Subject: Six-axis arc welding arm for a frame shop

Hello,

We are fitting out a site where one customer welds steel frames by hand on slotted tables. We need a six-axis arc welding robot arm that holds a MIG torch over each table. We will take ten a year as the tables are converted.

The tool flange must carry 20 kg, with its centre of gravity up to 100 mm ahead of the flange and 50 mm off its axis. The wrist centre has to reach at least 1,150 mm from the base axis. The base should swing at least 150° each way, and the first three axes should turn at 120°/s or more. We need ±0.1 mm repeatability. If power fails the arm must hold its pose, and it must know its position afterwards without homing. Any upkeep that this needs should come no more than every two years.

These things are fixed:
- Floor: level, with four M16 anchors on a 340 mm square and two 12 mm dowels.
- Tool side: ISO 9409-1-50-4-M6.
- Torch: air-cooled, 350 A, with a 30 mm body, a 4 mm locating hole and 2.5 m of hose. The feeder's Euro socket is 0.9 m behind the base axis and 0.8 m up.
- Cabinet: six servo drives on a 320 V link, and 24 V. All lines must unplug at the arm.

Welding current must not find a way through the arm.

The hall has spatter and grinding dust, and works two shifts. Its hoist lifts 200 kg. The nearest service centre is two days away, so the customer's own fitters must be able to change a motor or a bearing and set an axis back to zero without measuring equipment.

We aim at a works cost of €30,000 per arm, without cabinet and torch.

Regards

## Design

## What 20 kg at full stretch asks of each joint

1. **Link lengths.** J2 stands 150 mm out from J1 and 430 mm up. The upper arm is 600 mm. The wrist centre lies 525 mm along and 142 mm above J3, which is 544 mm away. Reach is 150 + 600 + 544 = 1,294 mm. A 500 mm upper arm would leave only 44 mm over the minimum.

2. **Loads.** The payload's centre is 176 mm from the wrist centre (76 to the flange, plus 100). With the arm level:
   - J2: 196 N × 1.32 m = 259 N·m. The arm's own weight adds about 380 N·m (34, 20, 11 and 5 kg at 0.33, 0.57, 0.96 and 1.18 m, masses still estimated). Total 640 N·m.
   - J3: 141 N·m from the payload and about 67 from the forearm and wrist, 208 N·m in all.
   - J4 and J5: 196 N × 0.183 m = 36 N·m from the payload; the wrist itself nearly balances about J5. J6: 196 N × 0.05 m = 10 N·m.

3. **Gear ratio at J2 and J3.** A 2 kW, 6.4 N·m motor is at its rated point at 2,984 rpm. At 80 % efficiency J2 needs at least 640 / (6.4 × 0.8) = 125:1. At 120°/s it may have at most 2,984 / 20 = 149:1. A 141:1 cycloidal unit fits between and gives 720 N·m. J3 takes the same ratio with a 2.4 N·m motor, for 270 N·m.

4. **No balancer, no parallel link.** J2 lifts the arm unaided. Moving J3's motor down to the shoulder would relieve J2 of little: its active parts weigh 2.1 kg, perhaps 4 kg with the housing, or 24 N·m. A link would add bars and bearings to maintain.

5. **Wrist drives.** Strain wave units of 100:1 give 67, 40 and 24 N·m continuous at J4, J5 and J6. A motor on J5's axis would stand 111 mm out beside the wrist, where the torch has to enter frames. It therefore sits 189 mm back in the forearm and drives by a 40:48 toothed belt.

## Bringing the lines through turning joints

6. **J1 is hollow.** A coaxial motor would block the cables. The motor stands beside the axis and drives a hollow 71:1 unit through a 36:56 spur pair, 110:1 in all. A pipe with a 36 mm bore carries every line except the torch hose. The teeth have 0.2 mm of play at 56 mm radius. Divided by 71, that is 0.065 mm at full reach.

7. **J2 has a hollow trunnion.** It stands in a near cheek, so the cable way also gives the arm a second bearing. Seven 4.5 mm cables lie round it as a clock spring 0.8 m long. As J2 turns they only bend, at 36 mm radius or more, eight diameters.

8. **J4 to J6.** Two cables coil loosely round the J4 shaft. A flat ribbon, also a clock spring, crosses J5.

9. **Torch hose.** It stays outside the arm and slides through a split eye on the forearm. A 3 mm phenolic flange, shoulder bushes and a ceramic dowel keep the welding current out of the wrist.

## Ten arms a year for €30,000

10. **No castings.** Patterns would be spread over ten pieces a year, and every bearing seat would still need machining. Turret, elbow, forearm and wrist are mostly milled from 6061. The forearm's deep pocket therefore has 11 mm corners, for a long cutter.

11. **Upper arm.** Milled from solid, it would start as a 776 × 176 × 80 aluminium block of 30 kg and end as an open channel. I weld a 140 × 80 × 8 steel box to two turned Ø176 heads. Both reducer seats are finished in one clamping, which makes J2 and J3 parallel. At the hand hole, J2's peak of 1,800 N·m gives about 17 MPa (section modulus 105 cm³). The 8 mm wall is there for the stop lug, whose load stands 56.5 mm off the wall.

12. **Motors that fitters can repair.** Complete bought motors would be less work to build. I build them from frameless stators, standard bearings and bought brakes, in three sizes used twice each, with the same encoder board in all six. A dog screw locks each stator, because the shrink fit lets go in a hot motor.

## Stopping, holding and finding zero

13. **Brakes.** J2's 12 N·m brake holds 12 × 141 = 1,690 N·m before losses, against 640. Every motor has one.

14. **End stops.** J3's peak of 800 N·m, 45 mm from its axis, puts 17.8 kN on a 50 mm buffer, or 9 MPa. J1 ends on a steel pin that stays straight under drive torque (7.1 kN at 41 mm, 280 MPa of S355's 345) and bends in a crash. J4 to J6 have software limits only.

15. **Position.** The encoders count turns on a lithium cell: 2.6 Ah / 100 µA = 26,000 h. Each axis has two reamed holes that accept a gauge only at zero.

## How the pieces are made

- **Pedestal:** foot and deck laser-cut from S235, shell rolled, all welded; the reducer's seat is machined afterwards.
- **Turret, elbow, forearm, wrist body:** 6061, milled; round pieces such as the turret's hub are turned. A dowel and a diamond pin at the main joints keep pieces interchangeable.
- **Neck shaft:** 7075, turned and milled, with a 1:10 taper.
- **Output hub, couplings, tool flange, motor shafts:** C45, turned.
- **Gears:** 42CrMo4, hobbed and induction-hardened.
- **Hood, guides, cable spools:** PA12, sintered, so they need no tools.
- **Bought:** reducers, stators, rotors, brakes, bearings, seals, belt, pulleys, buffers, connectors and torch.

## Order of assembly

1. Weld, machine and paint the pedestal and upper arm.
2. Build six motors on the bench.
3. Bolt on the J1 reducer, hub and gear, then the turret.
4. Fit the J2 reducer and both large motors.
5. Hang the upper arm, lay in the cable spool, and close it with lid and trunnion. Set the lid true with a dial, ream and pin it, and add the cheek.
6. Fit the J3 reducer, elbow and J3 motor.
7. Build the forearm and wrist, slide the neck in, lay the coil through the elbow's window, fit the J4 reducer with its hub, and draw in the taper.
8. Fit the J4 motor, connect the cables, fill with grease, fit the torch, and set the zeros.

For service, the motors of J1 to J4 unbolt from outside, those of J5 and J6 come out from under covers, and the plugs inside the upper arm are reached through a covered hand hole. Each motor takes its brake along, so without J2's or J3's the arm would fall. Before either comes off, the hall's hoist must hold the arm in two slings, one round the upper arm and one round the forearm; by the masses under "Loads" that is about 90 kg with the payload. The brakes of J4 to J6 hold the payload too, so it must come off before their motors do.

## Check against the brief

- **20 kg at the stated offset:** met on continuous torque. J2 640 of 720, J3 208 of 270, J4 36 of 67, J5 36 of 40, J6 10 of 24 N·m. J2 and J5 have only about a tenth in hand, J2 on estimated masses, and must be tested hot.
- **Reach 1,150 mm:** met, 1,294 mm.
- **Base swing ±150°:** the arm alone gives ±170°. With the hose on a fixed feeder the swing is shorter, so this is at risk and to be tested. A swivelling feeder may be needed.
- **120°/s:** met. J1 runs at 2,210 rpm, J2 and J3 at 2,820 rpm.
- **±0.1 mm:** to be tested.
- **Holds its pose:** met by six brakes. Besides J2's, J3's holds 630 N·m against 208, J4's 450 and J5's 120 against 36, J6's 100 against 10.
- **Position kept, upkeep every two years:** met, about three years per cell, changed with the power on.
- **Floor, flange, cabinet:** met (340 mm square, 12 mm dowel holes, four M6 on a 50 mm circle); two unlike connectors at the base take all the cabinet's lines.
- **Torch:** body and locating hole fit. With the arm stretched out away from the feeder, the straight line from socket to torch is already about 2.4 m of the hose's 2.5 m, so the hose may limit the reach there; to be tested. If it does, the buyer must be asked for a longer hose or a nearer feeder.
- **Welding current:** insulated; to be tested.
- **Spatter and dust:** lip seals, covers and sealed bearings; no protection class tested. Life in two shifts isn't shown: that of reducers, belt and moving cables must be worked out.
- **200 kg hoist:** met on estimate. My budget was 155 kg and the pieces add up to about 176. To be weighed.
- **Own fitters:** missed for J2's main bearings. Motors, their bearings and the zeros need no measuring, thanks to pinned joints and gauge holes. The lid that carries J2's second bearing would have to be set true with a dial at each change, so two 4 mm dowels stand through lid and head. Their holes are reamed at the works once the lid runs true, and they bring it back there without a dial. A trial change must show that the trunnion comes free of the bearing and the spool hub, which are glued to it. J2's main bearings are part of its reducer. A new J2 reducer can shift the head by 0.1 mm, and then the service centre must set the lid anew and ream its holes for 5 mm dowels. This stays open: the lid needs a seat that fitters can set without a dial, or the buyer, still to be asked, must agree. A change of J5's motor also means tensioning its belt by feel; to be tested.
- **€30,000:** not costed; parts and hours must be added up before release. Milled plate, the welded arm, printed covers and shared motor sizes serve it.
- **End stops:** missed at full speed. The buffers are meant for weight and drive torque, not a full-speed crash; on J3's lower one these make 1,008 N·m / 45 mm = 22.4 kN or 11.4 MPa, and on its smaller upper one 1,008 N·m / 113 mm = 8.9 kN or 12.6 MPa, for their maker to confirm. Those of J2 and J3, with their seats, must be enlarged to stop the arm at full speed with 20 kg on the flange; the size has to be worked out from that energy, and may cost a few degrees of travel. Whether J1's pin absorbs such a crash must be worked out too. The larger buffers, which keep the arm from striking someone, aren't drawn in the model below yet, and must be in it before release.
- **Open weak spot:** the torch has no shock sensor. Its holder must get one, unless the buyer, still to be asked, declines it.

design.py (build123d, millimetres) builds the pieces and their assembly, and ends with product, the parts list, where each made piece names the folder of its shop programs. Its other words: bodies: what moves as one, the first standing still; joins: how the copies of a body hold; joints: a tree, each at 0 in the pose drawn; couples: gears, screws, belts and cables; cables: drawn only; order: each copy with the way it comes from, and how far; show: about six seconds of the product at work; stands: false if it is held, hung or bolted down; mounted: what a wall, door or bench holds; yearly: how many are made in a year; spec: the ratings, loads, sizes and flows of such a product; drives: what moves each axis; tools: tool points with their payload. Part 1 of 5:

FILE: design.py
"""Six-axis arc welding robot, 20 kg payload."""
import math
from types import SimpleNamespace as Sizes

from build123d import *


# ---------------------------------------------------------------- axes and pose
SHOULDER_OUT, SHOULDER_UP = 150, 430
UPPER_ARM = 600
ELBOW_OFFSET = 142
FOREARM = 525
J1_TURN = 25
J2_BACK, J3_DOWN, J4_ROLL, J5_DOWN = 6.5, 36, 30, 47
RANGES = {"J1": (-170, 170), "J2": (-145, 85), "J3": (-80, 100), "J4": (-170, 170), "J5": (-120, 120), "J6": (-220, 220)}  # from upright, level and straight
POSE = {"J1": -J1_TURN, "J2": J2_BACK, "J3": -J3_DOWN, "J4": -J4_ROLL, "J5": -J5_DOWN, "J6": 0}

# ---------------------------------------------------------------- threads and fits
PITCH = {2.5: 0.45, 3: 0.5, 4: 0.7, 5: 0.8, 6: 1, 8: 1.25, 10: 1.5, 12: 1.75, 16: 1.5, 20: 1.5}
TAP_DRILL = {2.5: 2.05, 3: 2.5, 4: 3.3, 5: 4.2, 6: 5, 8: 6.8, 10: 8.5, 12: 10.2, 16: 14.5, 20: 18.5}
CLEAR = {2.5: 2.7, 3: 3.4, 4: 4.5, 5: 5.5, 6: 6.6, 8: 9, 10: 11}
HEAD = {2.5: 4.5, 3: 5.5, 4: 7, 5: 8.5, 6: 10, 8: 13, 10: 16}  # ISO 4762
SINK = {3: 6, 4: 8, 5: 9.5, 6: 11, 8: 14.5, 10: 18}
SOCKET = {2.5: 2, 3: 2.5, 4: 3, 5: 4, 6: 5, 8: 6, 10: 8}
BUTTON = {3: (5.7, 1.65), 4: (7.6, 2.2), 5: (9.5, 2.75)}  # ISO 7380
SLIP, WIDE_SLIP = 0.04, 0.1  # off a spigot's diameter, to 100 and over
GLUE, PIN_GLUE = 0.06, 0.03
PRESS, PIPE_PRESS, RING_PRESS = 0.04, 0.08, 0.02
JOURNAL_PLAY = 0.03  # a support bearing finds its own place on the journal, where retaining compound then holds it
SET_SCREW = (4, 8)
DOG_SCREW = {3: (6, 2, 1.5), 4: (8, 2.5, 2), 6: (12, 4, 3)}  # ISO 4028: length, and the dog's diameter and length
FLAT_HEAD = 2.24  # ISO 10642, in diameters
INSERT = {4: (5, 6), 6: (7, 10)}  # heat-set
LEAD = 0.5  # lead-in chamfer
EDGE_BREAK = 0.35  # on cut edges that a hand meets; drawn only where neither chamfer mill nor tumbler breaks them
COVER_T = 2
# Each axis has two reamed holes, one in each link, that take a gauge only at its zero: a plain pin, or at J3 and J6 a bar with two pins
GAUGE, SHOULDER_GAUGE, WRIST_GAUGE, GAUGE_DEPTH = 6, 8, 4, 7
# Of each pair of dowels, save the drum lid's, whose holes are reamed in place, the second is a diamond pin, PIN_GLUE under size, so that the holes' distance may scatter by d x play / (2 x land) either way
DIAMOND_PINS = {10: (24, 12, 2), 8: (20, 9, 2), 5: (16, 8, 1.5)}  # length, round shank, width of the lands
DIAMOND_FLANK = 30


def ring(pcd, count, start=0):
    """Spots evenly round a circle."""
    return around(pcd, [start + 360 * k / count for k in range(count)])


def around(pcd, angles):
    return [(pcd / 2 * math.cos(math.radians(a)), pcd / 2 * math.sin(math.radians(a))) for a in angles]


def spigot(d):
    return d - (SLIP if d <= 100 else WIDE_SLIP)


def grid(across, along):
    return [(a, b) for a in across for b in along]


def shifted(spots, a, b):
    return [(u + a, v + b) for u, v in spots]


# ---------------------------------------------------------------- motors: face on z = 0, shaft up, sockets at +x
# shrink: the stator's oversize; it is dropped into the housing at 160 C. The fit centres and cools it, but lets go in a hot motor.
# lock: so a dog-point screw of this size stands in the stack's key slot, and takes the torque at any heat
LARGE = Sizes(side=140, corner=188, flange=14, pilot=110, pcd=165, bolt=8, square=False, notch=0,
              housing=96, shield=12, cap=62, cap_bore=112, tie=5, tie_at=(55.4, 32), tie_grip=18, tie_length=40,
              stator=(115, 74, 66), shrink=0.1, lock=6, stator_at=22, rotor=(72.5, 31, 50), front=(25, 52, 15), front_at=6, rear=(20, 47, 14), seal=(25, 40, 7),
              shaft=22, stub=39, nose_tap=(8, 19), key=(6, 6, 3.5, 22), key_at=26, brake=(103, 19, 42), brake_pcd=90, brake_bolt=5, brake_screw=50, flat=1.5, wave=(46.6, 39.2, 0.6, 2.2),
              sockets=(123, 154), socket_thread=16, wire=2, link="Lead", link_at=36,
              stator_is="frameless servo motor 115 x 50, 6.4 N m, 2 kW, 320 V, with thermal protector", brake_is="spring-applied servo holding brake 12 N m, coil 24 V 20 W, bore 19, 103 x 42", grams=(2300, 950, 1500, 160))
MEDIUM = Sizes(side=90, corner=118, flange=10, pilot=70, pcd=100, bolt=6, square=True, notch=8.5,
               housing=92, shield=10, cap=61, cap_bore=74, tie=4, tie_at=(39.5, 21), tie_grip=16, tie_length=35,
               stator=(78, 46, 64), shrink=0.08, lock=4, stator_at=20, rotor=(45, 24, 50), front=(20, 42, 12), front_at=6, rear=(15, 32, 9), seal=(20, 35, 7),
               shaft=16, stub=38, nose_tap=None, key=(5, 5, 3, 20), key_at=26, brake=(64, 14, 36), brake_pcd=55, brake_bolt=4, brake_screw=45, flat=1.5, wave=(31.6, 26.4, 0.4, 1.6),
               sockets=(113, 144), socket_thread=16, wire=1.5, link="Lead", link_at=20,
               stator_is="frameless servo motor 78 x 50, 2.4 N m, 750 W, 320 V, with thermal protector", brake_is="spring-applied servo holding brake 4.5 N m, coil 24 V 10 W, bore 14, 64 x 36", grams=(1050, 400, 560, 60))
SMALL = Sizes(side=60, corner=80, flange=7, pilot=50, pcd=70, bolt=4, square=True, notch=5.5,
              housing=55, shield=7, cap=49, cap_bore=50, tie=3, tie_at=(26, 13.5), tie_grip=12, tie_length=25,
              stator=(50, 30, 38), shrink=0.06, lock=3, stator_at=10.5, rotor=(29.2, 15, 28), front=(12, 28, 8), front_at=1, rear=(10, 22, 6), seal=None,
              shaft=10, stub=28, nose_tap=None, key=(3, 3, 1.8, 14), key_at=19, brake=(42, 9, 20), brake_pcd=35, brake_bolt=3, brake_screw=25, flat=0.5, wave=(21.6, 17.8, 0.3, 1.2),
              sockets=(84,), socket_thread=8, wire=1, link="Small lead", link_at=13.5,
              stator_is="frameless servo motor 50 x 28, 0.64 N m, 200 W, 320 V, with thermal protector", brake_is="spring-applied servo holding brake 1 N m, coil 24 V 5 W, bore 9, 42 x 20", grams=(270, 95, 140, 18))
MOTORS = {"Large": LARGE, "Medium": MEDIUM, "Small": SMALL}
PILOT_H = 3
CORD, GROOVE = 2, (2.8, 1.5)  # O-ring under a motor's flange: width and depth of its groove
SHIELD_SPIGOT, CAP_SPIGOT = 5, 2
STACK_SHOULDER, WINDING_AIR = 1, 1.5  # the stack rests on a shoulder, and its end turns stand clear of all earthed metal
SLOT_START = 3  # the key slot stops short of the stack's front, so that the dog also keeps the stack on its shoulder
CAP_END, CAP_THREAD, CAP_CORE = 7, 4.6, 5.4  # the cap's end wall, and the depth of its blind threads and their core holes
BOARD_SPACER = (5, 3)  # keeps the encoder board's copper off the earthed cap
# The leads of stator and brake end in a socket on the brake's back, which takes the plug of the cap's pigtail: width, mated length, height, pitch
LINKS = {"Lead": (16, 24, 6, 3), "Small lead": (13, 16, 4, 2.5)}
LEAD_ANGLE, LINK_ANGLE = 75, 120
MAGNET = (6, 3)  # magnetised across
HOLDER = Sizes(d=8, length=6, spigot=(4.5, 4))
SENSOR_GAP = 3  # magnet to board
BOARD_T = 1.6
ENCODER_D, ENCODER_HOLES = 47, grid((0,), (-19.5, 19.5))
EARTH = Sizes(at=around(36.4, (55,)), opening=8)  # a screw of its own in each cap, through an opening in the board
LOCK_WASHER, EARTH_LUG = {2.5: (5.5, 0.4), 5: (10, 0.6)}, {2.5: (5, 0.8, 5), 5: (9, 1, 10)}
for m in MOTORS.values():
    m.cap_at = m.housing + m.shield
    m.length = m.cap_at + m.cap
    m.floor_at = m.length - CAP_END
    m.board_at = m.floor_at - BOARD_SPACER[1]
    m.winding = (m.stator[2] - m.rotor[2]) / 2
    m.winding_room = m.stator[0] - 2 * STACK_SHOULDER
    m.lock_at, m.lock_depth = m.stator_at + m.winding + SLOT_START + DOG_SCREW[m.lock][1] / 2 + 0.2, DOG_SCREW[m.lock][2] - 0.2
    m.shaft_end = m.board_at - BOARD_T - SENSOR_GAP - HOLDER.length
    m.rear_at = m.housing - SHIELD_SPIGOT - m.wave[3]
    m.ties = [(m.tie_at[0] * c - m.tie_at[1] * s, m.tie_at[0] * s + m.tie_at[1] * c) for c, s in ((1, 0), (0, 1), (-1, 0), (0, -1))]
    m.bolts = ring(m.pcd, 4, 45)
    m.o_ring = m.pilot + 6
    m.brake_bolts = ring(m.brake_pcd, 3, 60)
    m.wire_at = (m.brake[0] + m.cap_bore) / 4
    m.phases = [LEAD_ANGLE + math.degrees(k * (m.wire + 4) / m.wire_at) for k in (-1, 0, 1)]
    m.lead_holes, m.lead_hole = around(2 * m.wire_at - 2, m.phases), m.wire + 2.2  # where the stator's three leads pass the shield

# ---------------------------------------------------------------- reducers
# Cycloidal units: output face on z = 0, looking up. case: diameter, top, bottom; body: diameter, bottom; sleeve: diameter, top, bottom
J1_UNIT = Sizes(case=(222, -6, -30), body=(182, -75), output=150, sleeve=(78, 20, -70), nose=(52, 4), bore=44, ratio=71, shaft_of=None,
                case_pcd=204, case_bolt=8, case_sink=9, out_bolts=ring(100, 12), out_bolt=8, in_bolts=ring(66, 6), in_bolt=5,
                name="sealed cycloidal reducer, hollow, 222 x 75, 71 to 1, 490 N m, with main bearings", grams=(9400, 2700, 1600))
J2_UNIT = Sizes(case=(200, -4, -32), body=(160, -90), output=150, sleeve=(38, -4, -116), bore=0, ratio=141, shaft_of=LARGE,
                case_pcd=182, case_bolt=8, case_sink=9, out_bolts=ring(118, 12, 15), out_bolt=10, in_bolts=[], in_bolt=0,
                name="sealed cycloidal reducer 200 x 90, 141 to 1, 890 N m, with main bearings", grams=(10000, 3200, 1000))
J3_UNIT = Sizes(case=(166, -6, -50), body=(136, -80), output=140, sleeve=(30, 6, -42), bore=0, ratio=141, shaft_of=MEDIUM,
                case_pcd=152, case_bolt=6, case_sink=0, out_bolts=ring(122, 8, 22.5), out_bolt=8, in_bolts=[], in_bolt=0,
                name="sealed cycloidal reducer 166 x 80, 141 to 1, 495 N m, with main bearings", grams=(5900, 2850, 350))
CASE_BOLTS = 12
OUTPUT_DEPTH = 26
SUN_GEAR = (12, -30, -38)  # over the sleeve's diameter, top, bottom
# Strain wave units: the flange seats on z = 0, the output looks up
J4_UNIT = Sizes(od=115, flange=9, pcd=102, bolt=4, body=90, depth=27.5, out_z=21, length=55.5, bore=29, shaft=35, output=76, out_bolts=ring(57, 12), out_bolt=4,
                in_d=42, in_bolts=ring(35.5, 6), name="strain wave reducer, size 25, hollow shaft 29, 100 to 1, 67 N m, with crossed roller bearing", grams=(1350, 420, 280))
J5_UNIT = Sizes(od=95, flange=8, pcd=84, bolt=3, body=74, depth=25.5, out_z=19, length=51.5, bore=21, shaft=26, output=62, out_bolts=ring(46, 8), out_bolt=4,
                in_d=34, in_bolts=ring(27.5, 6), name="strain wave reducer, size 20, hollow shaft 21, 100 to 1, 40 N m, with crossed roller bearing", grams=(880, 280, 175))
J6_UNIT = Sizes(od=84, flange=7, pcd=74, bolt=3, body=64, depth=28.5, out_z=20, length=56.5, bore=19, shaft=24, output=54, out_bolts=ring(40, 12), out_bolt=3,
                in_d=32, in_bolts=ring(25.5, 6), name="strain wave reducer, size 17, hollow shaft 19, 100 to 1, 24 N m, with crossed roller bearing", grams=(660, 200, 140))
WAVE_RATIO = 100
WAVE_GENERATOR = (0.62, -8, -15)  # share of the body's diameter, top, bottom
COUPLING_T = 6
OUTPUT_PILOT = 2  # depth of the recess that centres a piece on an output
for u in (J4_UNIT, J5_UNIT, J6_UNIT):
    u.in_z = u.out_z + 1 - u.length
    u.bolts = ring(u.pcd, CASE_BOLTS)

# ---------------------------------------------------------------- pedestal
FOOT, FOOT_T, FOOT_R, FOOT_HOLE = 400, 15, 30, 320
ANCHORS, ANCHOR_D = grid((-170, 170), (-170, 170)), 18
FOOT_EARTH = around(344, (30,))
FOOT_DOWELS, FOOT_DOWEL_D = [(-180, 130), (180, -130)], 12
SHELL_D, SHELL_T, SHELL_TOP = 396, 5, 208
WINDOW_ANGLE, WINDOW_Z = 26, (40, 112)
DECK_GAP = 1.5  # to the rolled shell, which is not quite round; the fillet weld all round bridges it
DECK_NIB = Sizes(w=16, play=0.2, angles=(30, 150, 270))  # three, so that they centre an oval shell too
DECK_D, DECK_T, DECK_TOP, DECK_SEAT = SHELL_D - 2 * (SHELL_T + DECK_GAP), 15, 143, 1
DECK_POST = Sizes(d=20, spigot=(12, 10), at=around(350, (55, 180, 305)))  # unevenly spaced, so that the deck goes on one way only
DECK_HOLES, DECK_HOLE_D, DECK_FIXING = ring(300, 6, 30), 56, [(-140, 0)]  # the last is a thread for the mill's fixture
BOX_W, BOX_Z, BOX_FRONT, BOX_WALL, BOX_ROOM = 150, (22, 184), 246, 8, (130, 76)
BOX_MID = sum(WINDOW_Z) / 2
BOX_SCREWS, BOX_SINK = grid((-30, 30), (BOX_MID - 46, BOX_MID + 46)), 31
# Receptacles MS3102 to MIL-DTL-5015: shell 40 for power, shell 20 for signals. contacts: circle, count, diameter
PANEL = Sizes(at=(-32, BOX_MID), flange=(69.9, 3.2), screws=grid((-27.8, 27.8), (-27.8, 27.8)), screw=4, shell=(63.5, 19), rear=(61.9, 16), hole=62.5,
              contacts=((0, 1, 3.6), (14, 8, 1.6), (26, 16, 1.6), (44, 22, 2.4)))
SIGNAL = Sizes(at=(46, BOX_MID), flange=(38.1, 2.3), screws=grid((-14.7, 14.7), (-14.7, 14.7)), screw=3, shell=(31.75, 19), rear=(28.6, 16), hole=29,
               contacts=((8, 5, 1.6), (17, 12, 1.6)))
JUNCTION_AT = (150, 0)
BATTERY_BOARD, BATTERY_Z, BATTERY_HOLES, STANDOFF = (88, 32), 155, grid((-39, 39), (0,)), 6
BATTERY_ROOM, BATTERY_LEAD, BATTERY_LEAD_D, BATTERY_PLUG = (110, 40, 30), [(49, BATTERY_Z)], 7, (26, 11.5)
LEAD_BUSH = Sizes(length=34, bore=3.2, lip=(9, 1.5))  # lines the way of the battery's lead through box and shell
HOLDER_AT, HOLDER_PEGS, PEG_D = (-26, -5), [(2.75, 6), (49.25, -6)], 2.6  # of the AA cell's holder
BATTERY_LID, LID_SCREWS = (136, 52), grid((-61, 61), (-18, 18))
# J1's stop is a sleeved pin. It stays straight under the drive's peak torque; in a crash at full speed it takes the energy by bending, and is renewed
STOP_R, STOP_ANGLE, STOP_BLOCK = 168, 120, (34, 70, 15)
STOP_AT = around(2 * STOP_R, (STOP_ANGLE,))
STOP_PIN = Sizes(d=22, h=67, spigot=(18, 14), sleeve=(34, 26))
J1_GAUGE = (0, 24)  # in the stop block

# ---------------------------------------------------------------- polyurethane buffers, met squarely just outside the ranges
BUFFER = Sizes(d=50, h=20, stud=(10, 10))  # J2, both ways
ELBOW_BUFFER = Sizes(d=50, h=15, stud=(8, 10), top=7)  # J3, down
REAR_BUFFER = Sizes(d=30, h=15, stud=(8, 10), top=7)  # J3, up
STRIKE_CAP_T = 8  # on each of the two a cap spreads the elbow plate's edge over the whole buffer
J2_STOP, J3_STOPS = RANGES["J2"][0] - 2.5, (RANGES["J3"][0] - 2, RANGES["J3"][1] + 3)

# ---------------------------------------------------------------- turret
J1_FACE = DECK_TOP - DECK_SEAT - J1_UNIT.case[2]
HUB_D, HUB_TOP, GEAR_FLOOR = 290, 212, 190
HUB_SCREWS = around(256, (72, 105, 145, 180, 250, 280, 320, 348))  # clear of the J1 motor's flange
HUB_DOWELS = around(256, (125, 334))
STRIKER = Sizes(x=(95, 186), w=20, play=0.1, screws=grid((108, 132), (0,)), sink=8.5)  # lies in a slot of the hub
STRIKER_SEAT = Pos(0, 0, GEAR_FLOOR) * Rot(0, 0, STOP_ANGLE + 180)
MODULE, GEAR_TEETH, PINION_TEETH, GEAR_W, BACKLASH = 2, 56, 36, 16, 0.1
GEAR_CENTRES = MODULE * (GEAR_TEETH + PINION_TEETH) / 2
GEAR_Z = J1_FACE + J1_UNIT.sleeve[1]
GEAR_SEAL = (40, 52, 7)
PINION_HUB = (40, 20)
PINION_ROOM = MODULE * (PINION_TEETH + 2) + 6
PINION_WASHER, PINION_WELL = (28, 4, 8), (34, 13)  # the washer's diameter, thickness and screw, and the room for them
J1_MOTOR_ANGLE = 30
J1_MOTOR_AT = around(2 * GEAR_CENTRES, (J1_MOTOR_ANGLE,))[0]
J1_MOTOR_BOLTS = shifted(ring(LARGE.pcd, 4, 45 + J1_MOTOR_ANGLE), *J1_MOTOR_AT)
DISC_D, DISC_T, DISC_EDGE = 396, 20, 3
DISC_TOP = HUB_TOP + DISC_T
GREASE_PLUG, J1_PLUG_AT = 10, around(100, (-60, 150))  # the second lets the air out
DISC_GAUGE = [tuple((Rot(0, 0, STOP_ANGLE) * Pos(STOP_R + J1_GAUGE[0], J1_GAUGE[1])).position)[:2]]
EYEBOLT, DISC_EYES, UPRIGHT_EYE = 12, around(340, (-25, 95)), [(-14, -56.5)]  # threads for three lifting eyes
HARNESS_CLAMP = Sizes(at=(0, -118), d=16, band=2, w=16, screw=[(0, 20)])
PIPE = Sizes(d=40, track=39.9, bore=36, collar=43, collar_h=4, length=136)
UPRIGHT_Y, UPRIGHT_R, UPRIGHT_FOOT = (-88, -25), 105, (-170, -45)
UPRIGHT_CROWN = [(-105, 0), (-98, 102), (-68, 134), (40, 134), (105, 70)]
UPRIGHT_SCREWS = grid((-155, -107, -60), (-72, -41))
UPRIGHT_DOWELS = grid((-131, -83), (-56.5,))
ADAPTER_D, ADAPTER_T, ADAPTER_SCREWS = 206, 30, ring(186, 8, 22.5)
BEAM_X, BEAM_Y, BEAM_H = (-167, -80), -92, 60
BEAM_DOWELS = [(-112, -118), (-95, -160)]
BEAM_SCREWS = grid((-127, -98), (-105, -131))
BEAM_END_SCREWS = grid((-130, -95), (DISC_TOP + 15, DISC_TOP + 45))
BEAM_BUFFER = (-160, 145)  # y, and how far along the arm
POST, POST_TOP = [(-37, -205), (-5, -205), (13, -180), (13, -137), (-37, -137)], 345
POST_SCREWS, POST_DOWELS = grid((-12,), (-181, -151)), grid((-28, 4), (-166,))
POST_SIDE_SCREW, POST_BUFFER = [(-20, 309)], [(-12, -162)]
CHEEK_Y, CHEEK_R = (-230, -205), 68
CHEEK_WING = [*around(2 * CHEEK_R, (204,)), (5, -198), (70, -198), (70, -135), (140, -135), (154, -114), (104, -54), (96, -20), *around(2 * CHEEK_R, (33,))]
CHEEK_SCREWS = shifted(BEAM_END_SCREWS + POST_SIDE_SCREW, SHOULDER_OUT, -SHOULDER_UP)
J2_GAUGE = [(20, 118)]  # through the upright into the arm tube
BIG_BEARING = (60, 78, 10)
RING_T, RING_BORE, RING_PILOT, RING_SCREWS = 6, 40, 5, ring(116, 8, 0)
HOOD = Sizes(r=27, depth=40, drop=32, nipple=23, hole=19, nipple_at=28, wall=3, ear=10, round=16, screws=around(64, (90, 200, 340)))
HOOD_GROMMET = Sizes(length=10, bore=HARNESS_CLAMP.d - 0.4, lip=(HOOD.nipple, 2))  # grips the end of the harness's jacket

# ---------------------------------------------------------------- upper arm: origin on J2, z along it
TUBE_W, TUBE_Y, TUBE_WALL, TUBE_R, TUBE_END = 140, (-200, -120), 8, 10, 56
HEAD_D, HEAD_W, SADDLE_GAP = 176, 60, 0.2
HEAD_RIM = 3  # round each reducer's seat, so that facing it after welding leaves the weld whole
BLEND = Sizes(start=500, edge=1.5)  # from the tube's front face into the upper head; the weld runs its two edges out
LOWER_FLOOR, LOWER_BORE, LOWER_HOLE, LOWER_NOTCH = 12, 140, 56, (36, 42, 6.5)
LOWER_RELIEF, LOWER_FIXING = (96, 1), ring(72, 4, 45)  # the holes are for the mill's fixture
UPPER_BORE_DEPTH, UPPER_ROOM, UPPER_RECESS, UPPER_SINK = 31, (133, 36), (167, 12), 7
UPPER_NOTCH, UPPER_NOTCH_W = 252, 28
UPPER_PLUG_AT = around(120, (88, 225))  # the second lets the air out
SLOT, SLOT_Z = (56, 22), 225
PLATE_Y, PLATE_R, PLATE_TOP = (-72, -55), 85, 178  # the elbow's side plate
LUG_BUFFER = ((ELBOW_BUFFER.d - TUBE_W) / 2, sum(PLATE_Y) / 2)  # under the middle of the plate; J3's 800 N m give 17.8 kN, 9 MPa on the buffer
LUG_END, LUG_TOP = LUG_BUFFER[1] + ELBOW_BUFFER.d / 2, UPPER_ARM - PLATE_R - STRIKE_CAP_T - ELBOW_BUFFER.h
LUG_SIDE = [(TUBE_Y[1], 438), (TUBE_Y[1], LUG_TOP), (LUG_END, LUG_TOP), (LUG_END, 474)]
LUG_GAUGE, PLATE_GAUGE = [(LUG_BUFFER[0], 484)], [(15, -71)]  # 75 apart at zero
REAR_LUG = Sizes(plan=[(70, -176), (116, -112), (116, -60), (84, -60), (70, -130)], z=(494, 535), buffer=(-70, 113))
BREAKOUT = Sizes(at=(20, 452), w=36, h=52, depth=66, flange=(80, 4), boss=18, screws=grid((0,), (-33, 33)))
HAND_HOLE = Sizes(at=(0, 335), size=(84, 120), r=11, cover=(112, 148, 3), screws=grid((-49, 49), (-60, 0, 60)))  # in the far wall, under the breakout
ARM_EARTH = [(-14, 420)]  # on the far wall
# Sizes in the two heads: z runs from the reducer's face toward the near side, y up the arm
# The wrist's conduit is clamped under the upper head and only bends above it; a guard and a liner cover the steel edges and shut the slit
CONDUIT = Sizes(d=12, pinch=0.4, at=(-32, -88, 64), lean=10, mouth=(17, 0, 19))
CONDUIT_LINE = Pos(*CONDUIT.at) * Rot(0, 0, CONDUIT.lean) * Rot(-90, 0, 0)
LINER = Sizes(t=3, play=1, skirt=(2, 6), x=(-54, -8), foot=-148, clamp=20)
LINER_SCREWS = grid((-44,), (-138, -110))
# The trunnion stands still in the cheek; the arm turns on it by a bearing in the lower head's lid
TRUNNION = Sizes(d=64, bore=44, window=(20, 4), turn=235, pin=around(54, (35,)))
DRUM_LID = Sizes(d=160, t=8, z=HEAD_W - 2, boss=96, top=TUBE_Y[1] - CHEEK_Y[1] - 2, screws=ring(150, 8, 22.5), dowels=around(150, (0, 135)))
# Under the lid the harness's seven cables lie side by side, as a clock spring between a hub on the trunnion and a drum in the head
SPOOL = Sizes(cable=4.5, count=7, z=24.5, hub=68, drum=136, floor=(22.3, 23.8), bend=15, slot=5.5, length=800, turns=3, play=0.2)
SPOOL.inner, SPOOL.outer = (SPOOL.hub + SPOOL.cable + 0.5) / 2, (SPOOL.drum - SPOOL.cable - 0.5) / 2
SPOOL.on, SPOOL.off = math.degrees(math.asin(SPOOL.bend / (SPOOL.inner - SPOOL.bend))), math.degrees(math.acos(SPOOL.bend / (SPOOL.outer + SPOOL.bend)))
SPOOL.way_in = (*around(2 * (SPOOL.inner - SPOOL.bend), (SPOOL.on,)), SPOOL.bend, -90, 90 + SPOOL.on)  # centre, radius, start and sweep
SPOOL.way_out = (*around(2 * (SPOOL.outer + SPOOL.bend), (SPOOL.off,)), SPOOL.bend, 180 + SPOOL.off, -SPOOL.off)

# ---------------------------------------------------------------- elbow: origin on J3, the forearm toward -x
BLOCK_X, BLOCK_W, BLOCK_BOTTOM = (-95, 22), 110, 80
ROOF = [(40, PLATE_TOP), (13, 209)]
ROOF_STEP, ROOF_DROP, ROOF_SCREW = Sizes(x=-35, h=6), Sizes(x=5, h=17), [(-66, 0)]
FRONT_GROOVE = Sizes(at=(-50, 127), size=(40, 5), depth=2)
COLLAR_D, COLLAR_L = 118, 16
J4_SEAT = BLOCK_X[1] + COLLAR_L
PLATE_SCREWS = grid((-83, -53, -23, 7), (95, 167))
PLATE_DOWELS = grid((-83, 7), (131,))
FITTING_AT, FITTING_THREAD, FITTING_ANGLE = (-56, 130), 20, -22
CABLE_ROOM, CABLE_PORT = 73, 18
CABLE_WINDOW = Sizes(at=(-36, ELBOW_OFFSET), size=(72, 44), r=11, cover=(114, 68), screws=grid((-44, 44), (-27, 27)))  # in the far side, for laying the coil
J4_GAUGE_X = 17.5
HUB_ROOM = (82, 25)
J4_ADAPTER_D, J4_ADAPTER_L, J4_ADAPTER_GRIP = 116, 48, 22
NECK_RING = Sizes(d=104, t=10, screws=around(92, (45, 90, 135, 225, 270, 315)), seal=(60, 80, 8))  # its screws pass between those of the side plate
NECK = Sizes(d=86, bore=66, flange=(88, 104, 10), corner=130, screws=grid((-32, 32), (-42, 42)), pilot=(74, 3), waist=42, way=25, end=(24, 32), taper=0.1, slot=(16, 40), slot_at=-38, way_end=-16)
NECK_DOWEL = [(16, 45)]  # clocks the forearm on the neck shaft
NECK_KEY, NECK_KEY_D = (8, 7, 4, 28), 26  # it only clocks the taper, which carries the torque
OUTPUT_HUB = Sizes(d=80, flange=12, boss=48, recess=2)
J4_FACE = J4_SEAT + J4_UNIT.flange - J4_UNIT.out_z
NECK_END = J4_FACE - OUTPUT_HUB.recess - 0.5
END_WASHER = (27, 8, 10)  # stands clear inside the J4 reducer's hollow input

# ---------------------------------------------------------------- forearm: origin on the J4 line over J3
ARM_REAR, ARM_THROAT, ARM_HALF, ARM_Y = -203, -390, 52, (-43, 87)
ARM_ROOM = Sizes(x=(-372, -225), half=38, floor=57, r=11)
ARM_WAY, GROMMET = 44, Sizes(t=10, lip=(50, 2), holes=grid((0,), (-3, 3)), d=5)
J5_AXIS, J5_FACE = [(-FOREARM, 0)], 43
J5_SEAT = J5_FACE + J5_UNIT.out_z
NEAR_CHEEK_T, NEAR_TIP_R, NEAR_TAPER = 15, 28, (-378, -420)
NEAR_FACE = ARM_Y[0] - NEAR_CHEEK_T
NEAR_SCREWS = grid((-266, -358), (-45, 45)) + grid((-214,), (-20, 20))
NEAR_DOWELS = grid((-312,), (-45, 45))
TIP_SCREWS = grid((-450,), (-17, 17))
NEAR_WINDOW, NEAR_GROOVE = (-362, -232, 32), (14, 7, 3.5)
SMALL_BEARING = (20, 32, 7)
# J6's lines cross J5 as a flat ribbon, a clock spring between a hub on the wrist's journal and a cup in the near cheek
RIBBON = Sizes(t=1, w=12, length=355, turns=3, coupler=(22, 13.5, 6.5), coupler_at=-375)
COIL_ROOM = Sizes(d=51, wrist_d=53, cheek=6.5, wrist=8, drop=(19, 31), hub=27, cup=48.4, floor=1, gap=0.6)
RIBBON_CLAMP = Sizes(size=(8, 25, 5), pinch=0.2, screws=grid((0,), (-9, 9)), cheek=55, wrist=40)  # one at each end of the coil
CHEEK_GAUGE = [(38, -23)]
GAUGE_SPOT = Sizes(d=6, depth=3, hole=5)  # a spot face in the wrist body's facet, and the gauge hole's depth under it
CAP = Sizes(r=20, reach=34, h=9, room=14, screws=grid((-FOREARM + 28,), (-12, 12)))
NOSE_SCREWS = shifted(around(47, (125, 235)), -FOREARM, 0)
BELT = Sizes(pitch=3, w=9, teeth=170, back=0.8, land=0.38, centres=189, y=94.35, tooth=[(0.35, 1.15), (0.65, 0.94), (0.88, 0.55), (1.1, 0)])  # HTD 3M
PULLEY = Sizes(teeth=(40, 48), face=10.3, rim=1.2, hub=(28, 7.5), groove=(2, 1.84, 1.28, 0.88))
SET_SCREW_Z = -PULLEY.face / 2 - PULLEY.rim - PULLEY.hub[1] / 2
J5_MOTOR_X, J5_MOTOR_Y = -FOREARM + BELT.centres, 72
SLIDE = Sizes(size=(94, 72, 6), screws=grid((-41, 41), (-26, 26)), travel=3, r=6.5)
SLIDE_SCREWS = shifted(SLIDE.screws, J5_MOTOR_X, 0)
MOTOR_WINDOW, PLUG_WAY = (68, 63), 26
BELT_COVER = Sizes(h=18, skin=2.5, half=40, edge=3, grip=10, screws=grid((-240, -340), (-45, 45)) + shifted(around(90, (130, 230)), -FOREARM, 0))
HOSE_GUIDE = Sizes(x=-440, screws=grid((0,), (-45, 45)), foot=(18, 5), eye=34, rim=12, slant=20, ear=(12, 6), span=62)  # on the belt cover; split, as neither end of the hose passes its eye
GUIDE_SCREWS = shifted(HOSE_GUIDE.screws, HOSE_GUIDE.x, 0)
GUIDE_SPLIT, GUIDE_EARS = HOSE_GUIDE.foot[1] + HOSE_GUIDE.eye / 2 + 2, ring(HOSE_GUIDE.span, 2, HOSE_GUIDE.slant)
GUIDE_EYE = Pos(0, 0, GUIDE_SPLIT) * Rot(0, 0, HOSE_GUIDE.slant) * Rot(90, 0, 0)

# ---------------------------------------------------------------- wrist: origin where J4, J5 and J6 meet, the flange toward -x
WRIST_X, WRIST_Y, WRIST_HALF = (-46, 46), (-42, 36), 45
WRIST_SCREWS, WRIST_SINK = grid((-11, 11), (-37, 37)), 14
J6_MOTOR_X, J6_POCKET_R = 6, 6.5
J6_BOLTS = around(J6_UNIT.pcd, (30, 60, 90, 120, 150, 210, 240, 270, 300, 330))
JOURNAL_D = 23
CHANNEL = Sizes(y=(-39, -20), w=38, end=12.5)  # beside the J6 motor, for the ribbon and its clamp
BODY_GAUGE, FLANGE_GAUGE_Z = [(-28, 0)], 5
WRIST_DISC = Sizes(d=90, spigot=(32, 2), bore=28)
WRIST_COVER = Sizes(end=126, wall=2.5, edge=10, facet=2.6, crown=9, foot=6, screws=grid((-21, 15), (-38, 38)))
TOOL_FLANGE = Sizes(d=63, t=10, recess=(31.5, 6.5), bore=26, bolts=ring(50, 4, 45), dowel=around(50, (90,)), screws=around(40, (30, 60, 120, 150, 210, 240, 300, 330)))  # ISO 9409-1-50-4-M6
FLANGE_X = WRIST_X[0] - J6_UNIT.out_z - TOOL_FLANGE.t
TORCH_FOOT_T, BRACKET_T = 8, 12
INSULATOR = Sizes(d=65, t=3, bore=25)  # keeps the welding current out of the wrist
BUSH = Sizes(d=8, bore=6.2, collar=(11, 2))  # round each of the torch foot's screws
BRACKET_ROOT = FLANGE_X - INSULATOR.t - TORCH_FOOT_T
FOOT_LUG = Sizes(t=6, across=(-23, 7), h=22, screws=(1, 15), screw_h=15)
BRACKET_SCREWS = grid((BRACKET_ROOT - FOOT_LUG.screw_h,), FOOT_LUG.screws)
BRACKET = [(BRACKET_ROOT, -13), (BRACKET_ROOT, 28), (-104, 32), (-127, 22), (-152, 39), (-198, 16), (-194, 0), (-136, -33), (-127, -16), (-104, -7)]
BRACKET_SLOTS = [((-152, 23), (-178, 10), 9), ((-124, 10), (-157, -1), 11)]
TORCH = Sizes(d=30, at=(-160, -36), tilt=30, rear=18, body=42, grip=(34, 22, 46), collar=(38, 7), pin=(4, 10, 3), neck=14, bends=((22, 30, 84), (18, 80, 4)), nozzle=(18, 12, 50), stickout=14)
SADDLE = Sizes(w=20, span=21, h=37, gap=0.5, grip=24)
SADDLE_SCREWS = grid((-SADDLE.span, SADDLE.span), (0,))
TORCH_PAD = (2 * SADDLE.span + 14, SADDLE.w, 8)
TORCH_LINE = Pos(TORCH.at[0], 0, TORCH.at[1]) * Rot(0, TORCH.tilt - 90, 0) * Rot(0, 0, 180)
TORCH_SEAT = TORCH_LINE * Pos(-TORCH.d / 2, 0, 0) * Rot(0, 90, 0) * Rot(0, 0, 90)

# ---------------------------------------------------------------- plugs and fittings
ANGLE = Sizes(d=19, axis=17, nose=18, plug=58, key=(2, 1, 8))
POWER_KEY, ENCODER_KEY = 90, 210  # where the coding key stands
FLAT = Sizes(w=14, h=8, length=16, plug=10)
FITTING = Sizes(d=26, axis=17, nose=34)
HOSE = Sizes(d=16, guard=(19, 130), guard_droop=13, sleeve=(28, 160), nut=(36, 34))
FEEDER_AT, FEEDER_TURN, FEEDER_DROOP = (915, 80, 776), -14, 7  # the socket of the wire feeder, a machine of its own beside the robot


# ================================================================ features
DOWN = (Align.CENTER, Align.CENTER, Align.MAX)
UP = (Align.CENTER, Align.CENTER, Align.MIN)
WAYS = {"+X": (1, 0, 0), "-X": (-1, 0, 0), "+Y": (0, 1, 0), "-Y": (0, -1, 0), "+Z": (0, 0, 1), "-Z": (0, 0, -1)}


def on(face, level, spots=((0, 0),), x=None):
    """Places on the face that looks along face ("-Y") at that level; spots are the other two coordinates."""
    k = "XYZ".index(face[1])
    return [Location(Plane((*s[:k], level, *s[k:]), x_dir=WAYS[x or ("+Y" if k == 0 else "+X")], z_dir=WAYS[face])) for s in spots]


def side(y):
    """The x-z plane at y; it extrudes toward -y."""
    return Plane.XZ.offset(-y)


def beam_seat():
    """Where the buffer stands that the arm's front face meets."""
    return Pos(-SHOULDER_OUT, 0, SHOULDER_UP) * Rot(0, J2_STOP, 0) * on("+X", -TUBE_W / 2 - BUFFER.h, [BEAM_BUFFER])[0]


def elbow_seats():
    """Where the buffers stand, on the upper arm, that the elbow plate's front and rear edges meet."""
    return Pos(*LUG_BUFFER, LUG_TOP), Pos(0, 0, UPPER_ARM) * Rot(0, J3_STOPS[1], 0) * on("-X", BLOCK_X[1] + STRIKE_CAP_T + REAR_BUFFER.h, [REAR_LUG.buffer])[0]


def drill(places, d, depth):
    with Locations(*places):
        Cylinder(d / 2, depth, align=DOWN, mode=Mode.SUBTRACT)


def bore(places, d, depth):
    """A seat with its lead-in."""
    drill(places, d, depth)
    with Locations(*places):
        Cone(d / 2, d / 2 + LEAD, LEAD, align=DOWN, mode=Mode.SUBTRACT)


def tap(places, size, depth):
    drill(places, size, depth)
    drill(places, TAP_DRILL[size], depth + 2 * PITCH[size])


def ream(places, d, depth):
    drill(places, d, depth)
    drill(places, d - 0.2, depth + 1)


def counterbore(places, size, depth, sink):
    drill(places, CLEAR[size], depth)
    drill(places, SINK[size], sink)


def countersink(places, size, depth):
    drill(places, CLEAR[size], depth)
    with Locations(*places):
        Cone(CLEAR[size] / 2, FLAT_HEAD * size / 2, (FLAT_HEAD * size - CLEAR[size]) / 2, align=DOWN, mode=Mode.SUBTRACT)


def turn(profile):
    """Revolves (diameter, z) or (diameter, z, chamfer) corners about z."""
    corners = [Vector(p[0] / 2, p[1]) for p in profile]
    points = []
    for k, (p, here) in enumerate(zip(profile, corners)):
        beside = (corners[k - 1], corners[(k + 1) % len(corners)])
        points += [here + (other - here).normalized() * p[2] for other in beside] if len(p) > 2 else [here]
    with BuildSketch(Plane.XZ) as section:
        Polygon(*[(p.X, p.Y) for p in points], align=None)
    revolve(section.sketch, axis=Axis.Z)


def block(x, y, z, mode=Mode.ADD):
    with Locations((sum(x) / 2, sum(y) / 2, sum(z) / 2)):
        Box(x[1] - x[0], y[1] - y[0], z[1] - z[0], mode=mode)


def outline(*points):
    """A polygon, whichever way round its corners are listed."""
    area = sum(a[0] * b[1] - a[1] * b[0] for a, b in zip(points, points[1:] + points[:1]))
    Polygon(*(points if area > 0 else points[::-1]), align=None)


def corners_at(sketch, points):
    return [v for v in sketch.vertices() if any(math.dist((v.X, v.Y), p) < 0.01 for p in points)]


def keyway(shaft, key, z):
    """A hub's keyway to DIN 6885, at +x."""
    block((0, keyway_top(shaft, key)), (-key[0] / 2, key[0] / 2), z, Mode.SUBTRACT)


def keyway_top(shaft, key):
    return shaft / 2 - key[2] + key[1] + 0.3


def key_seat(shaft, key, z):
    with BuildSketch(Plane.YZ.offset(shaft / 2 - key[2])) as seat:
        with Locations((0, z)):
            SlotOverall(key[3], key[0], rotation=90)
    extrude(seat.sketch, amount=key[1], mode=Mode.SUBTRACT)


def gear_outline(teeth):
    """Involute teeth, 20 degrees, one of them on +x."""
    pitch = MODULE * teeth / 2
    base, root, tip = pitch * math.cos(math.radians(20)), pitch - 1.25 * MODULE, pitch + MODULE
    involute = lambda r: math.tan(a := math.acos(min(base / r, 1))) - a
    half = lambda r: (math.pi * MODULE / 2 - BACKLASH) / (2 * pitch) + involute(pitch) - involute(r)
    point = lambda r, a: (r * math.cos(a), r * math.sin(a))
    radii = [root + (tip - root) * k / 4 for k in range(5)]
    with BuildSketch() as gear:
        with BuildLine():
            for k in range(teeth):
                a, step = 2 * math.pi * k / teeth, 2 * math.pi / teeth
                Spline(*[point(r, a - half(r)) for r in radii])
                ThreePointArc(point(tip, a - half(tip)), point(tip, a), point(tip, a + half(tip)))
                Spline(*[point(r, a + half(r)) for r in radii[::-1]])
                ThreePointArc(point(root, a + half(root)), point(root, a + step / 2), point(root, a + step - half(root)))
        make_face()
    return gear.sketch


# ================================================================ motors
def motor_outline(m):
    """The body's section: round, or square with a flute at each corner for the mounting screws."""
    with BuildSketch() as section:
        if m.square:
            Rectangle(m.side, m.side)
            with PolarLocations(m.pcd / 2, 4, 45):
                Circle(m.notch, mode=Mode.SUBTRACT)
                Rectangle(m.side, 2 * m.notch, align=(Align.MIN, Align.CENTER), mode=Mode.SUBTRACT)
        else:
            Circle(m.side / 2)
    return section.sketch


def lock_seat(m):
    return on("-Y", -m.side / 2, [(0, -m.lock_at)])


def make_motor_housing(m):
    mouth = m.seal[1] if m.seal else m.front[1] - 5
    with BuildPart() as housing:
        with BuildSketch():
            Rectangle(m.side, m.side)
            Circle(m.corner / 2, mode=Mode.INTERSECT)
        extrude(amount=-m.flange)
        extrude(motor_outline(m), amount=-m.housing)
        turn([(0, 0), (spigot(m.pilot), 0), (spigot(m.pilot), PILOT_H, LEAD), (0, PILOT_H)])
        back, floor = on("-Z", -m.housing), m.stator_at - WINDING_AIR
        bore(back, m.stator[0], m.housing - m.stator_at - m.winding)
        drill(back, m.winding_room, m.housing - floor)
        bore(on("-Z", -floor), m.front[1] - RING_PRESS, floor - m.front_at)
        drill(back, min(mouth, m.front[1] - 5) - 3 * bool(m.seal), m.housing + PILOT_H)
        if m.seal:
            bore(on("+Z", PILOT_H), mouth, m.seal[2])
            with BuildSketch():
                Circle((m.o_ring + CORD + GROOVE[0]) / 2)
                Circle((m.o_ring + CORD - GROOVE[0]) / 2, mode=Mode.SUBTRACT)
            extrude(amount=-GROOVE[1], mode=Mode.SUBTRACT)
        drill(on("+Z", 0, m.bolts), CLEAR[m.bolt], m.flange)
        tap(on("-Z", -m.housing, m.ties), m.tie, 2.5 * m.tie + 1)
        drill(lock_seat(m), m.lock, m.side / 2)
    return housing.part


def make_motor_shield(m):
    """Steel, as the brake's disc rubs on its back."""
    with BuildPart() as shield:
        extrude(motor_outline(m), amount=CAP_SPIGOT - m.shield)
        turn([(0, 0), (spigot(m.cap_bore), 0), (spigot(m.cap_bore), -m.shield, LEAD), (0, -m.shield)])
        turn([(0, 0), (spigot(m.stator[0]), 0), (spigot(m.stator[0]), SHIELD_SPIGOT, LEAD), (0, SHIELD_SPIGOT)])
        front, through = on("+Z", SHIELD_SPIGOT), m.shield + SHIELD_SPIGOT
        bore(front, m.rear[1], m.rear[2])
        drill(front, m.wave[1], through)
        drill(on("-Z", -m.shield, m.ties), CLEAR[m.tie], through)
        drill(on("-Z", -m.shield, m.brake_bolts), m.brake_bolt, through)
        drill(on("-Z", -m.shield, m.lead_holes), m.lead_hole, through)
    return shield.part


def make_motor_cap(m):
    with BuildPart() as cap:
        extrude(motor_outline(m), amount=-m.cap)
        extrude(motor_outline(m), amount=CAP_SPIGOT)
        if not m.square:
            chamfer(cap.edges().group_by(Axis.Z)[0], 1)
        room = m.cap - CAP_END
        bore(on("+Z", CAP_SPIGOT), m.cap_bore, room + CAP_SPIGOT)
        drill(on("+Z", -room, ENCODER_HOLES + EARTH.at), 2.5, CAP_THREAD)
        drill(on("+Z", -room, ENCODER_HOLES + EARTH.at), TAP_DRILL[2.5], CAP_CORE)
        counterbore(on("-Z", -m.cap, m.ties), m.tie, m.cap + CAP_SPIGOT, m.cap - m.tie_grip)
        sockets = on("+X", m.side / 2, [(0, m.cap_at - z) for z in m.sockets])
        if not m.square:
            drill(sockets, 24, 2)
        drill(sockets, m.socket_thread, m.side / 2 - m.cap_bore / 2 + 2)
    return cap.part


def make_motor_shaft(m, to_grind=0):
    """A seal runs on the front bearing's land. to_grind: stock on the diameters of the nose and both bearing seats, for a shaft whose seal track is hardened."""
    rear_end, lead = m.rear_at + m.rear[2] + 1, LEAD + to_grind / 2
    nose, front, rear = (d + to_grind for d in (m.shaft - SLIP / 2, m.front[0], m.rear[0]))
    with BuildPart() as shaft:
        turn([(0, m.stub), (nose, m.stub, lead), (nose, PILOT_H + 1), (front, PILOT_H + 1, lead), (front, -m.front_at - m.front[2]),
              (m.rotor[1] - GLUE, -m.front_at - m.front[2]), (m.rotor[1] - GLUE, -m.rear_at), (rear, -m.rear_at), (rear, lead - rear_end),
              (m.brake[1] - GLUE, -rear_end), (m.brake[1] - GLUE, -m.shaft_end, 0.3), (0, -m.shaft_end)])
        drill(on("-Z", -m.shaft_end), HOLDER.spigot[0], HOLDER.spigot[1] + 0.5)
        if m.nose_tap:
            tap(on("+Z", m.stub), *m.nose_tap)
        key_seat(m.shaft, m.key, m.key_at)
        block((m.brake[1] / 2 - m.flat, m.brake[1]), (-m.brake[1], m.brake[1]), (-m.shaft_end, -m.cap_at + 0.5), Mode.SUBTRACT)  # flat for the brake's hub
    return shaft.part


def make_magnet_holder():
    """Keeps the magnet off the steel shaft, which would short its field."""
    h, pocket = HOLDER, MAGNET[0] + 0.05
    with BuildPart() as holder:
        turn([(0, h.spigot[1]), (h.spigot[0] - GLUE, h.spigot[1], 0.3), (h.spigot[0] - GLUE, 0), (h.d, 0), (h.d, -h.length), (pocket, -h.length), (pocket, MAGNET[1] - h.length), (0, MAGNET[1] - h.length)])
    return holder.part


def make_stator(m):
    d, hole, length = m.stator
    ends, slot = m.winding, DOG_SCREW[m.lock][1] + SLIP
    front, rear = m.winding_room - 2 * WINDING_AIR, d - 2 * WINDING_AIR
    with BuildPart() as stator:
        turn([(hole, -ends), (hole + 2, -ends), (hole + 2, 0, 1), (front, 0, 1), (front, -ends), (d + m.shrink, -ends), (d + m.shrink, ends - length),
              (rear, ends - length), (rear, -length, 1), (hole + 2, -length, 1), (hole + 2, ends - length), (hole, ends - length)])
        with Locations((0, 0, -ends)), PolarLocations(hole / 2, 12):  # slot mouths
            Box(3, 2, m.rotor[2], align=DOWN, mode=Mode.SUBTRACT)
        block((-slot / 2, slot / 2), (-d, m.lock_depth - d / 2), (ends - length, -ends - SLOT_START), Mode.SUBTRACT)  # key slot
    return stator.part


def make_rotor(m):
    d, hole, length = m.rotor
    with BuildPart() as rotor:
        turn([(hole, 0, 0.3), (d, 0), (d, -length), (hole, -length, 0.3)])
        with PolarLocations(d / 2, 10):  # gaps between the magnets
            Box(3, 1.5, length, align=DOWN, mode=Mode.SUBTRACT)
    return rotor.part


def make_brake_body(m):
    d, hole, length = m.brake
    with BuildPart() as body:
        turn([(hole + 7, -5), (d, -5), (d, -length, 0.5), (hole + 7, -length)])
        with Locations(*m.brake_bolts):
            Cylinder(m.brake_bolt / 2 + 1.2, 5, align=DOWN)
        drill(on("+Z", 0, m.brake_bolts), CLEAR[m.brake_bolt], length)
    return body.part


def make_brake_disc(m):
    hole, rim = m.brake[1], m.brake_pcd - m.brake_bolt - 4
    with BuildPart() as disc:
        turn([(hole, -0.15), (rim, -0.15), (rim, -4.85), (hole + 6, -4.85), (hole + 6, -12), (hole, -12)])
        block((hole / 2 - m.flat, hole / 2 + 0.5), (-hole / 3, hole / 3), (-12, -0.15))
    return disc.part


def make_encoder_board():
    with BuildPart() as board:
        Cylinder(ENCODER_D / 2, BOARD_T, align=UP)
        drill(on("+Z", BOARD_T, ENCODER_HOLES), CLEAR[2.5], BOARD_T)
        drill(on("+Z", BOARD_T, EARTH.at), EARTH.opening, BOARD_T)
    return board.part

# ================================================================ reducers
def make_cycloid_case(u):
    (d, top, bottom), (body, end) = u.case, u.body
    floor = -OUTPUT_DEPTH - 0.3
    with BuildPart() as case:
        turn([(u.output + 0.6, top), (d, top, 1), (d, bottom, 1), (spigot(body), bottom), (spigot(body), end, 1), (u.sleeve[0] + 0.6, end), (u.sleeve[0] + 0.6, floor), (u.output + 0.6, floor)])
        drill(on("+Z", SUN_GEAR[1] + 0.3), u.sleeve[0] + SUN_GEAR[0] + 0.6, SUN_GEAR[1] - SUN_GEAR[2] + 0.6)
        if u.case_sink:
            counterbore(on("+Z", top, ring(u.case_pcd, CASE_BOLTS)), u.case_bolt, top - bottom, u.case_sink)
        else:
            drill(on("-Z", bottom, ring(u.case_pcd, CASE_BOLTS)), u.case_bolt, 16)
    return case.part


def make_cycloid_output(u):
    hole = u.sleeve[0] + 0.6
    with BuildPart() as output:
        turn([(hole, 0), (spigot(u.output), 0, LEAD), (spigot(u.output), -OUTPUT_DEPTH), (hole, -OUTPUT_DEPTH)])
        drill(on("+Z", 0, u.out_bolts), u.out_bolt, 2 * u.out_bolt)
    return output.part


def make_cycloid_input(u):
    d, top, bottom = u.sleeve
    with BuildPart() as shaft:
        turn([(u.bore, top), (d, top, LEAD), (d, SUN_GEAR[1]), (d + SUN_GEAR[0], SUN_GEAR[1]), (d + SUN_GEAR[0], SUN_GEAR[2]), (d, SUN_GEAR[2]), (d, bottom, LEAD), (u.bore, bottom)])
        if u.shaft_of:
            bore(on("+Z", top) if top > 0 else on("-Z", bottom), u.shaft_of.shaft, 34)
            keyway(u.shaft_of.shaft, u.shaft_of.key, (top - 34, top) if top > 0 else (bottom, bottom + 34))
        else:
            turn([(u.bore, top), (spigot(u.nose[0]), top), (spigot(u.nose[0]), top + u.nose[1], LEAD), (u.bore, top + u.nose[1])])
            drill(on("+Z", top, u.in_bolts), u.in_bolt, 12)
    return shaft.part


def make_wave_housing(u):
    top = u.out_z - OUTPUT_PILOT - 1
    with BuildPart() as case:
        turn([(u.shaft + 0.9, -u.depth), (u.body - SLIP, -u.depth, 0.8), (u.body - SLIP, 0), (u.od, 0), (u.od, u.flange), (u.body - SLIP, u.flange), (u.body - SLIP, top, 0.8),
              (u.output + 0.9, top), (u.output + 0.9, 2), (u.shaft + 0.9, 2)])
        drill(on("+Z", u.flange, u.bolts), u.bolt + 0.5, u.flange)
        share, upper, lower = WAVE_GENERATOR
        drill(on("+Z", upper + 0.3), share * u.body + 0.6, upper - lower + 0.6)
    return case.part


def make_wave_output(u):
    with BuildPart() as disc:
        turn([(u.shaft + 0.9, 2.3), (spigot(u.output), 2.3), (spigot(u.output), u.out_z, LEAD), (u.shaft + 0.9, u.out_z)])
        drill(on("+Z", u.out_z, u.out_bolts), u.out_bolt, 2 * u.out_bolt + 1)
    return disc.part


def make_wave_input(u):
    share, upper, lower = WAVE_GENERATOR
    with BuildPart() as shaft:
        turn([(u.bore, u.in_z), (u.in_d - SLIP, u.in_z), (u.in_d - SLIP, -u.depth - 0.4), (u.shaft, -u.depth - 0.4), (u.shaft, lower), (share * u.body, lower), (share * u.body, upper),
              (u.shaft, upper), (u.shaft, u.out_z + 1, LEAD), (u.bore, u.out_z + 1)])
        drill(on("-Z", u.in_z, u.in_bolts), 3, 5)
    return shaft.part


def make_coupling(u, m):
    """Takes a motor's keyed shaft into a strain wave unit's hollow input."""
    with BuildPart() as coupling:
        turn([(m.shaft, -COUPLING_T, LEAD), (u.in_d + 2, -COUPLING_T, LEAD), (u.in_d + 2, 0), (u.bore - SLIP, 0), (u.bore - SLIP, coupling_reach(m), LEAD), (m.shaft, coupling_reach(m))])
        keyway(m.shaft, m.key, (-COUPLING_T, coupling_reach(m)))
        drill(on("+Z", 0, u.in_bolts), CLEAR[3], COUPLING_T)
    return coupling.part


def coupling_reach(m):
    return m.stub - 14


# ================================================================ pedestal
def make_foot_plate():
    with BuildPart() as foot:
        with BuildSketch():
            RectangleRounded(FOOT, FOOT, FOOT_R)
            Circle(FOOT_HOLE / 2, mode=Mode.SUBTRACT)
        extrude(amount=FOOT_T)
        drill(on("+Z", FOOT_T, ANCHORS), ANCHOR_D, FOOT_T)
        drill(on("+Z", FOOT_T, FOOT_DOWELS), FOOT_DOWEL_D, FOOT_T)
        drill(on("+Z", FOOT_T, FOOT_EARTH), 5, FOOT_T)
        drill(on("+Z", FOOT_T, DECK_POST.at), DECK_POST.spigot[0], FOOT_T)
    return foot.part


def make_shell():
    with BuildPart() as shell:
        turn([(SHELL_D - 2 * SHELL_T, FOOT_T), (SHELL_D, FOOT_T), (SHELL_D, SHELL_TOP, EDGE_BREAK), (SHELL_D - 2 * SHELL_T, SHELL_TOP, EDGE_BREAK)])
        with BuildSketch(Plane.XY.offset(WINDOW_Z[0])):
            Polygon((0, 0), *around(2 * SHELL_D, (-WINDOW_ANGLE / 2, WINDOW_ANGLE / 2)), align=None)
        extrude(amount=WINDOW_Z[1] - WINDOW_Z[0], mode=Mode.SUBTRACT)
        drill(on("+X", SHELL_D / 2, BOX_SCREWS), 5, 3 * SHELL_T)
        drill(on("+X", SHELL_D / 2, BATTERY_LEAD), BATTERY_LEAD_D, 3 * SHELL_T)
    return shell.part


def make_deck():
    with BuildPart() as deck:
        with BuildSketch():
            for angle in DECK_NIB.angles:
                Rectangle(SHELL_D / 2, DECK_NIB.w, rotation=angle, align=(Align.MIN, Align.CENTER))
            Circle(SHELL_D / 2 - SHELL_T - DECK_NIB.play, mode=Mode.INTERSECT)
            Circle(DECK_D / 2)
        extrude(amount=-DECK_T)
        drill(on("+Z", 0), J1_UNIT.case[0] + 2, DECK_SEAT)
        bore(on("+Z", -DECK_SEAT), J1_UNIT.body[0], DECK_T)
        with BuildSketch():
            with Locations(JUNCTION_AT):
                RectangleRounded(BREAKOUT.w + 1, BREAKOUT.h + 1, 8.5)
        extrude(amount=-DECK_T, mode=Mode.SUBTRACT)
        drill(on("+Z", 0, shifted(BREAKOUT.screws, *JUNCTION_AT)), 5, DECK_T)
        drill(on("+Z", 0, DECK_HOLES), DECK_HOLE_D, DECK_T)
        drill(on("+Z", 0, ring(J1_UNIT.case_pcd, CASE_BOLTS)), J1_UNIT.case_bolt, DECK_T)
        drill(on("+Z", 0, DECK_FIXING), 8, DECK_T)
        drill(on("+Z", 0, STOP_AT), STOP_PIN.spigot[0], DECK_T)
        drill(on("+Z", 0, DECK_POST.at), DECK_POST.spigot[0], DECK_T)
    return deck.part


def make_deck_post():
    """Three of them set the deck's height, level and turn over the foot before the shell goes on."""
    (hole, reach), height = DECK_POST.spigot, DECK_TOP - DECK_T - FOOT_T
    pin = hole - 2 * WIDE_SLIP
    with BuildPart() as post:
        turn([(0, -reach), (pin, -reach, 1), (pin, 0), (DECK_POST.d, 0), (DECK_POST.d, height), (pin, height), (pin, height + reach, 1), (0, height + reach)])
    return post.part


def make_stop_block():
    """Welded on the deck; x runs outward."""
    height = STOP_BLOCK[2]
    with BuildPart() as stop:
        with BuildSketch():
            RectangleRounded(*STOP_BLOCK[:2], 5)
        extrude(amount=height)
        drill(on("+Z", height), STOP_PIN.d, height)
        ream(on("+Z", height, [J1_GAUGE]), GAUGE, GAUGE_DEPTH)
    return stop.part


def make_stop_pin():
    p = STOP_PIN
    with BuildPart() as pin:
        turn([(0, -p.spigot[1]), (spigot(p.spigot[0]), -p.spigot[1], LEAD), (spigot(p.spigot[0]), 0), (p.d + PRESS, 0, LEAD), (p.d + PRESS, p.h, 1), (0, p.h)])
    return pin.part


def make_connector_box():
    with BuildPart() as box:
        with BuildSketch(Plane.XY.offset(BOX_Z[0])):
            with Locations((BOX_FRONT, 0)):
                Rectangle(BOX_FRONT / 2, BOX_W, align=(Align.MAX, Align.CENTER))
            Circle(SHELL_D / 2, mode=Mode.SUBTRACT)
        extrude(amount=BOX_Z[1] - BOX_Z[0])
        inside = BOX_FRONT - BOX_WALL
        with BuildSketch(Plane.YZ.offset(inside)):
            with Locations((0, BOX_MID)):
                RectangleRounded(*BOX_ROOM, 11)
        extrude(amount=-BOX_FRONT / 2, mode=Mode.SUBTRACT)
        counterbore(on("+X", BOX_FRONT, BOX_SCREWS), 5, BOX_FRONT / 2, BOX_SINK)
        for socket in (PANEL, SIGNAL):
            drill(on("+X", BOX_FRONT, [socket.at]), socket.hole, BOX_WALL)
            drill(on("+X", BOX_FRONT, shifted(socket.screws, *socket.at)), socket.screw, BOX_WALL)
        with BuildSketch(Plane.YZ.offset(BOX_FRONT)):
            with Locations((0, BATTERY_Z)):
                RectangleRounded(*BATTERY_ROOM[:2], 8.5)
        extrude(amount=-BATTERY_ROOM[2], mode=Mode.SUBTRACT)
        floor = BOX_FRONT - BATTERY_ROOM[2]
        tap(on("+X", floor, shifted(BATTERY_HOLES, 0, BATTERY_Z)), 3, 8)
        drill(on("+X", floor, BATTERY_LEAD), BATTERY_LEAD_D, BOX_FRONT / 2)
        tap(on("+X", BOX_FRONT, shifted(LID_SCREWS, 0, BATTERY_Z)), 4, 9)
    return box.part


def make_flat_cover(size, thick, screw, spots):
    with BuildPart() as cover:
        with BuildSketch():
            RectangleRounded(*size, 6)
            with Locations(*spots):
                Circle(CLEAR[screw] / 2, mode=Mode.SUBTRACT)
        extrude(amount=thick)
    return cover.part


def make_battery_lid():
    return make_flat_cover(BATTERY_LID, COVER_T, 4, LID_SCREWS)


def make_battery_board():
    with BuildPart() as board:
        Box(*BATTERY_BOARD, BOARD_T, align=UP)
        drill(on("+Z", BOARD_T, BATTERY_HOLES), 3.2, BOARD_T)
        drill(on("+Z", BOARD_T, shifted(HOLDER_PEGS, *HOLDER_AT)), PEG_D, BOARD_T)
    return board.part
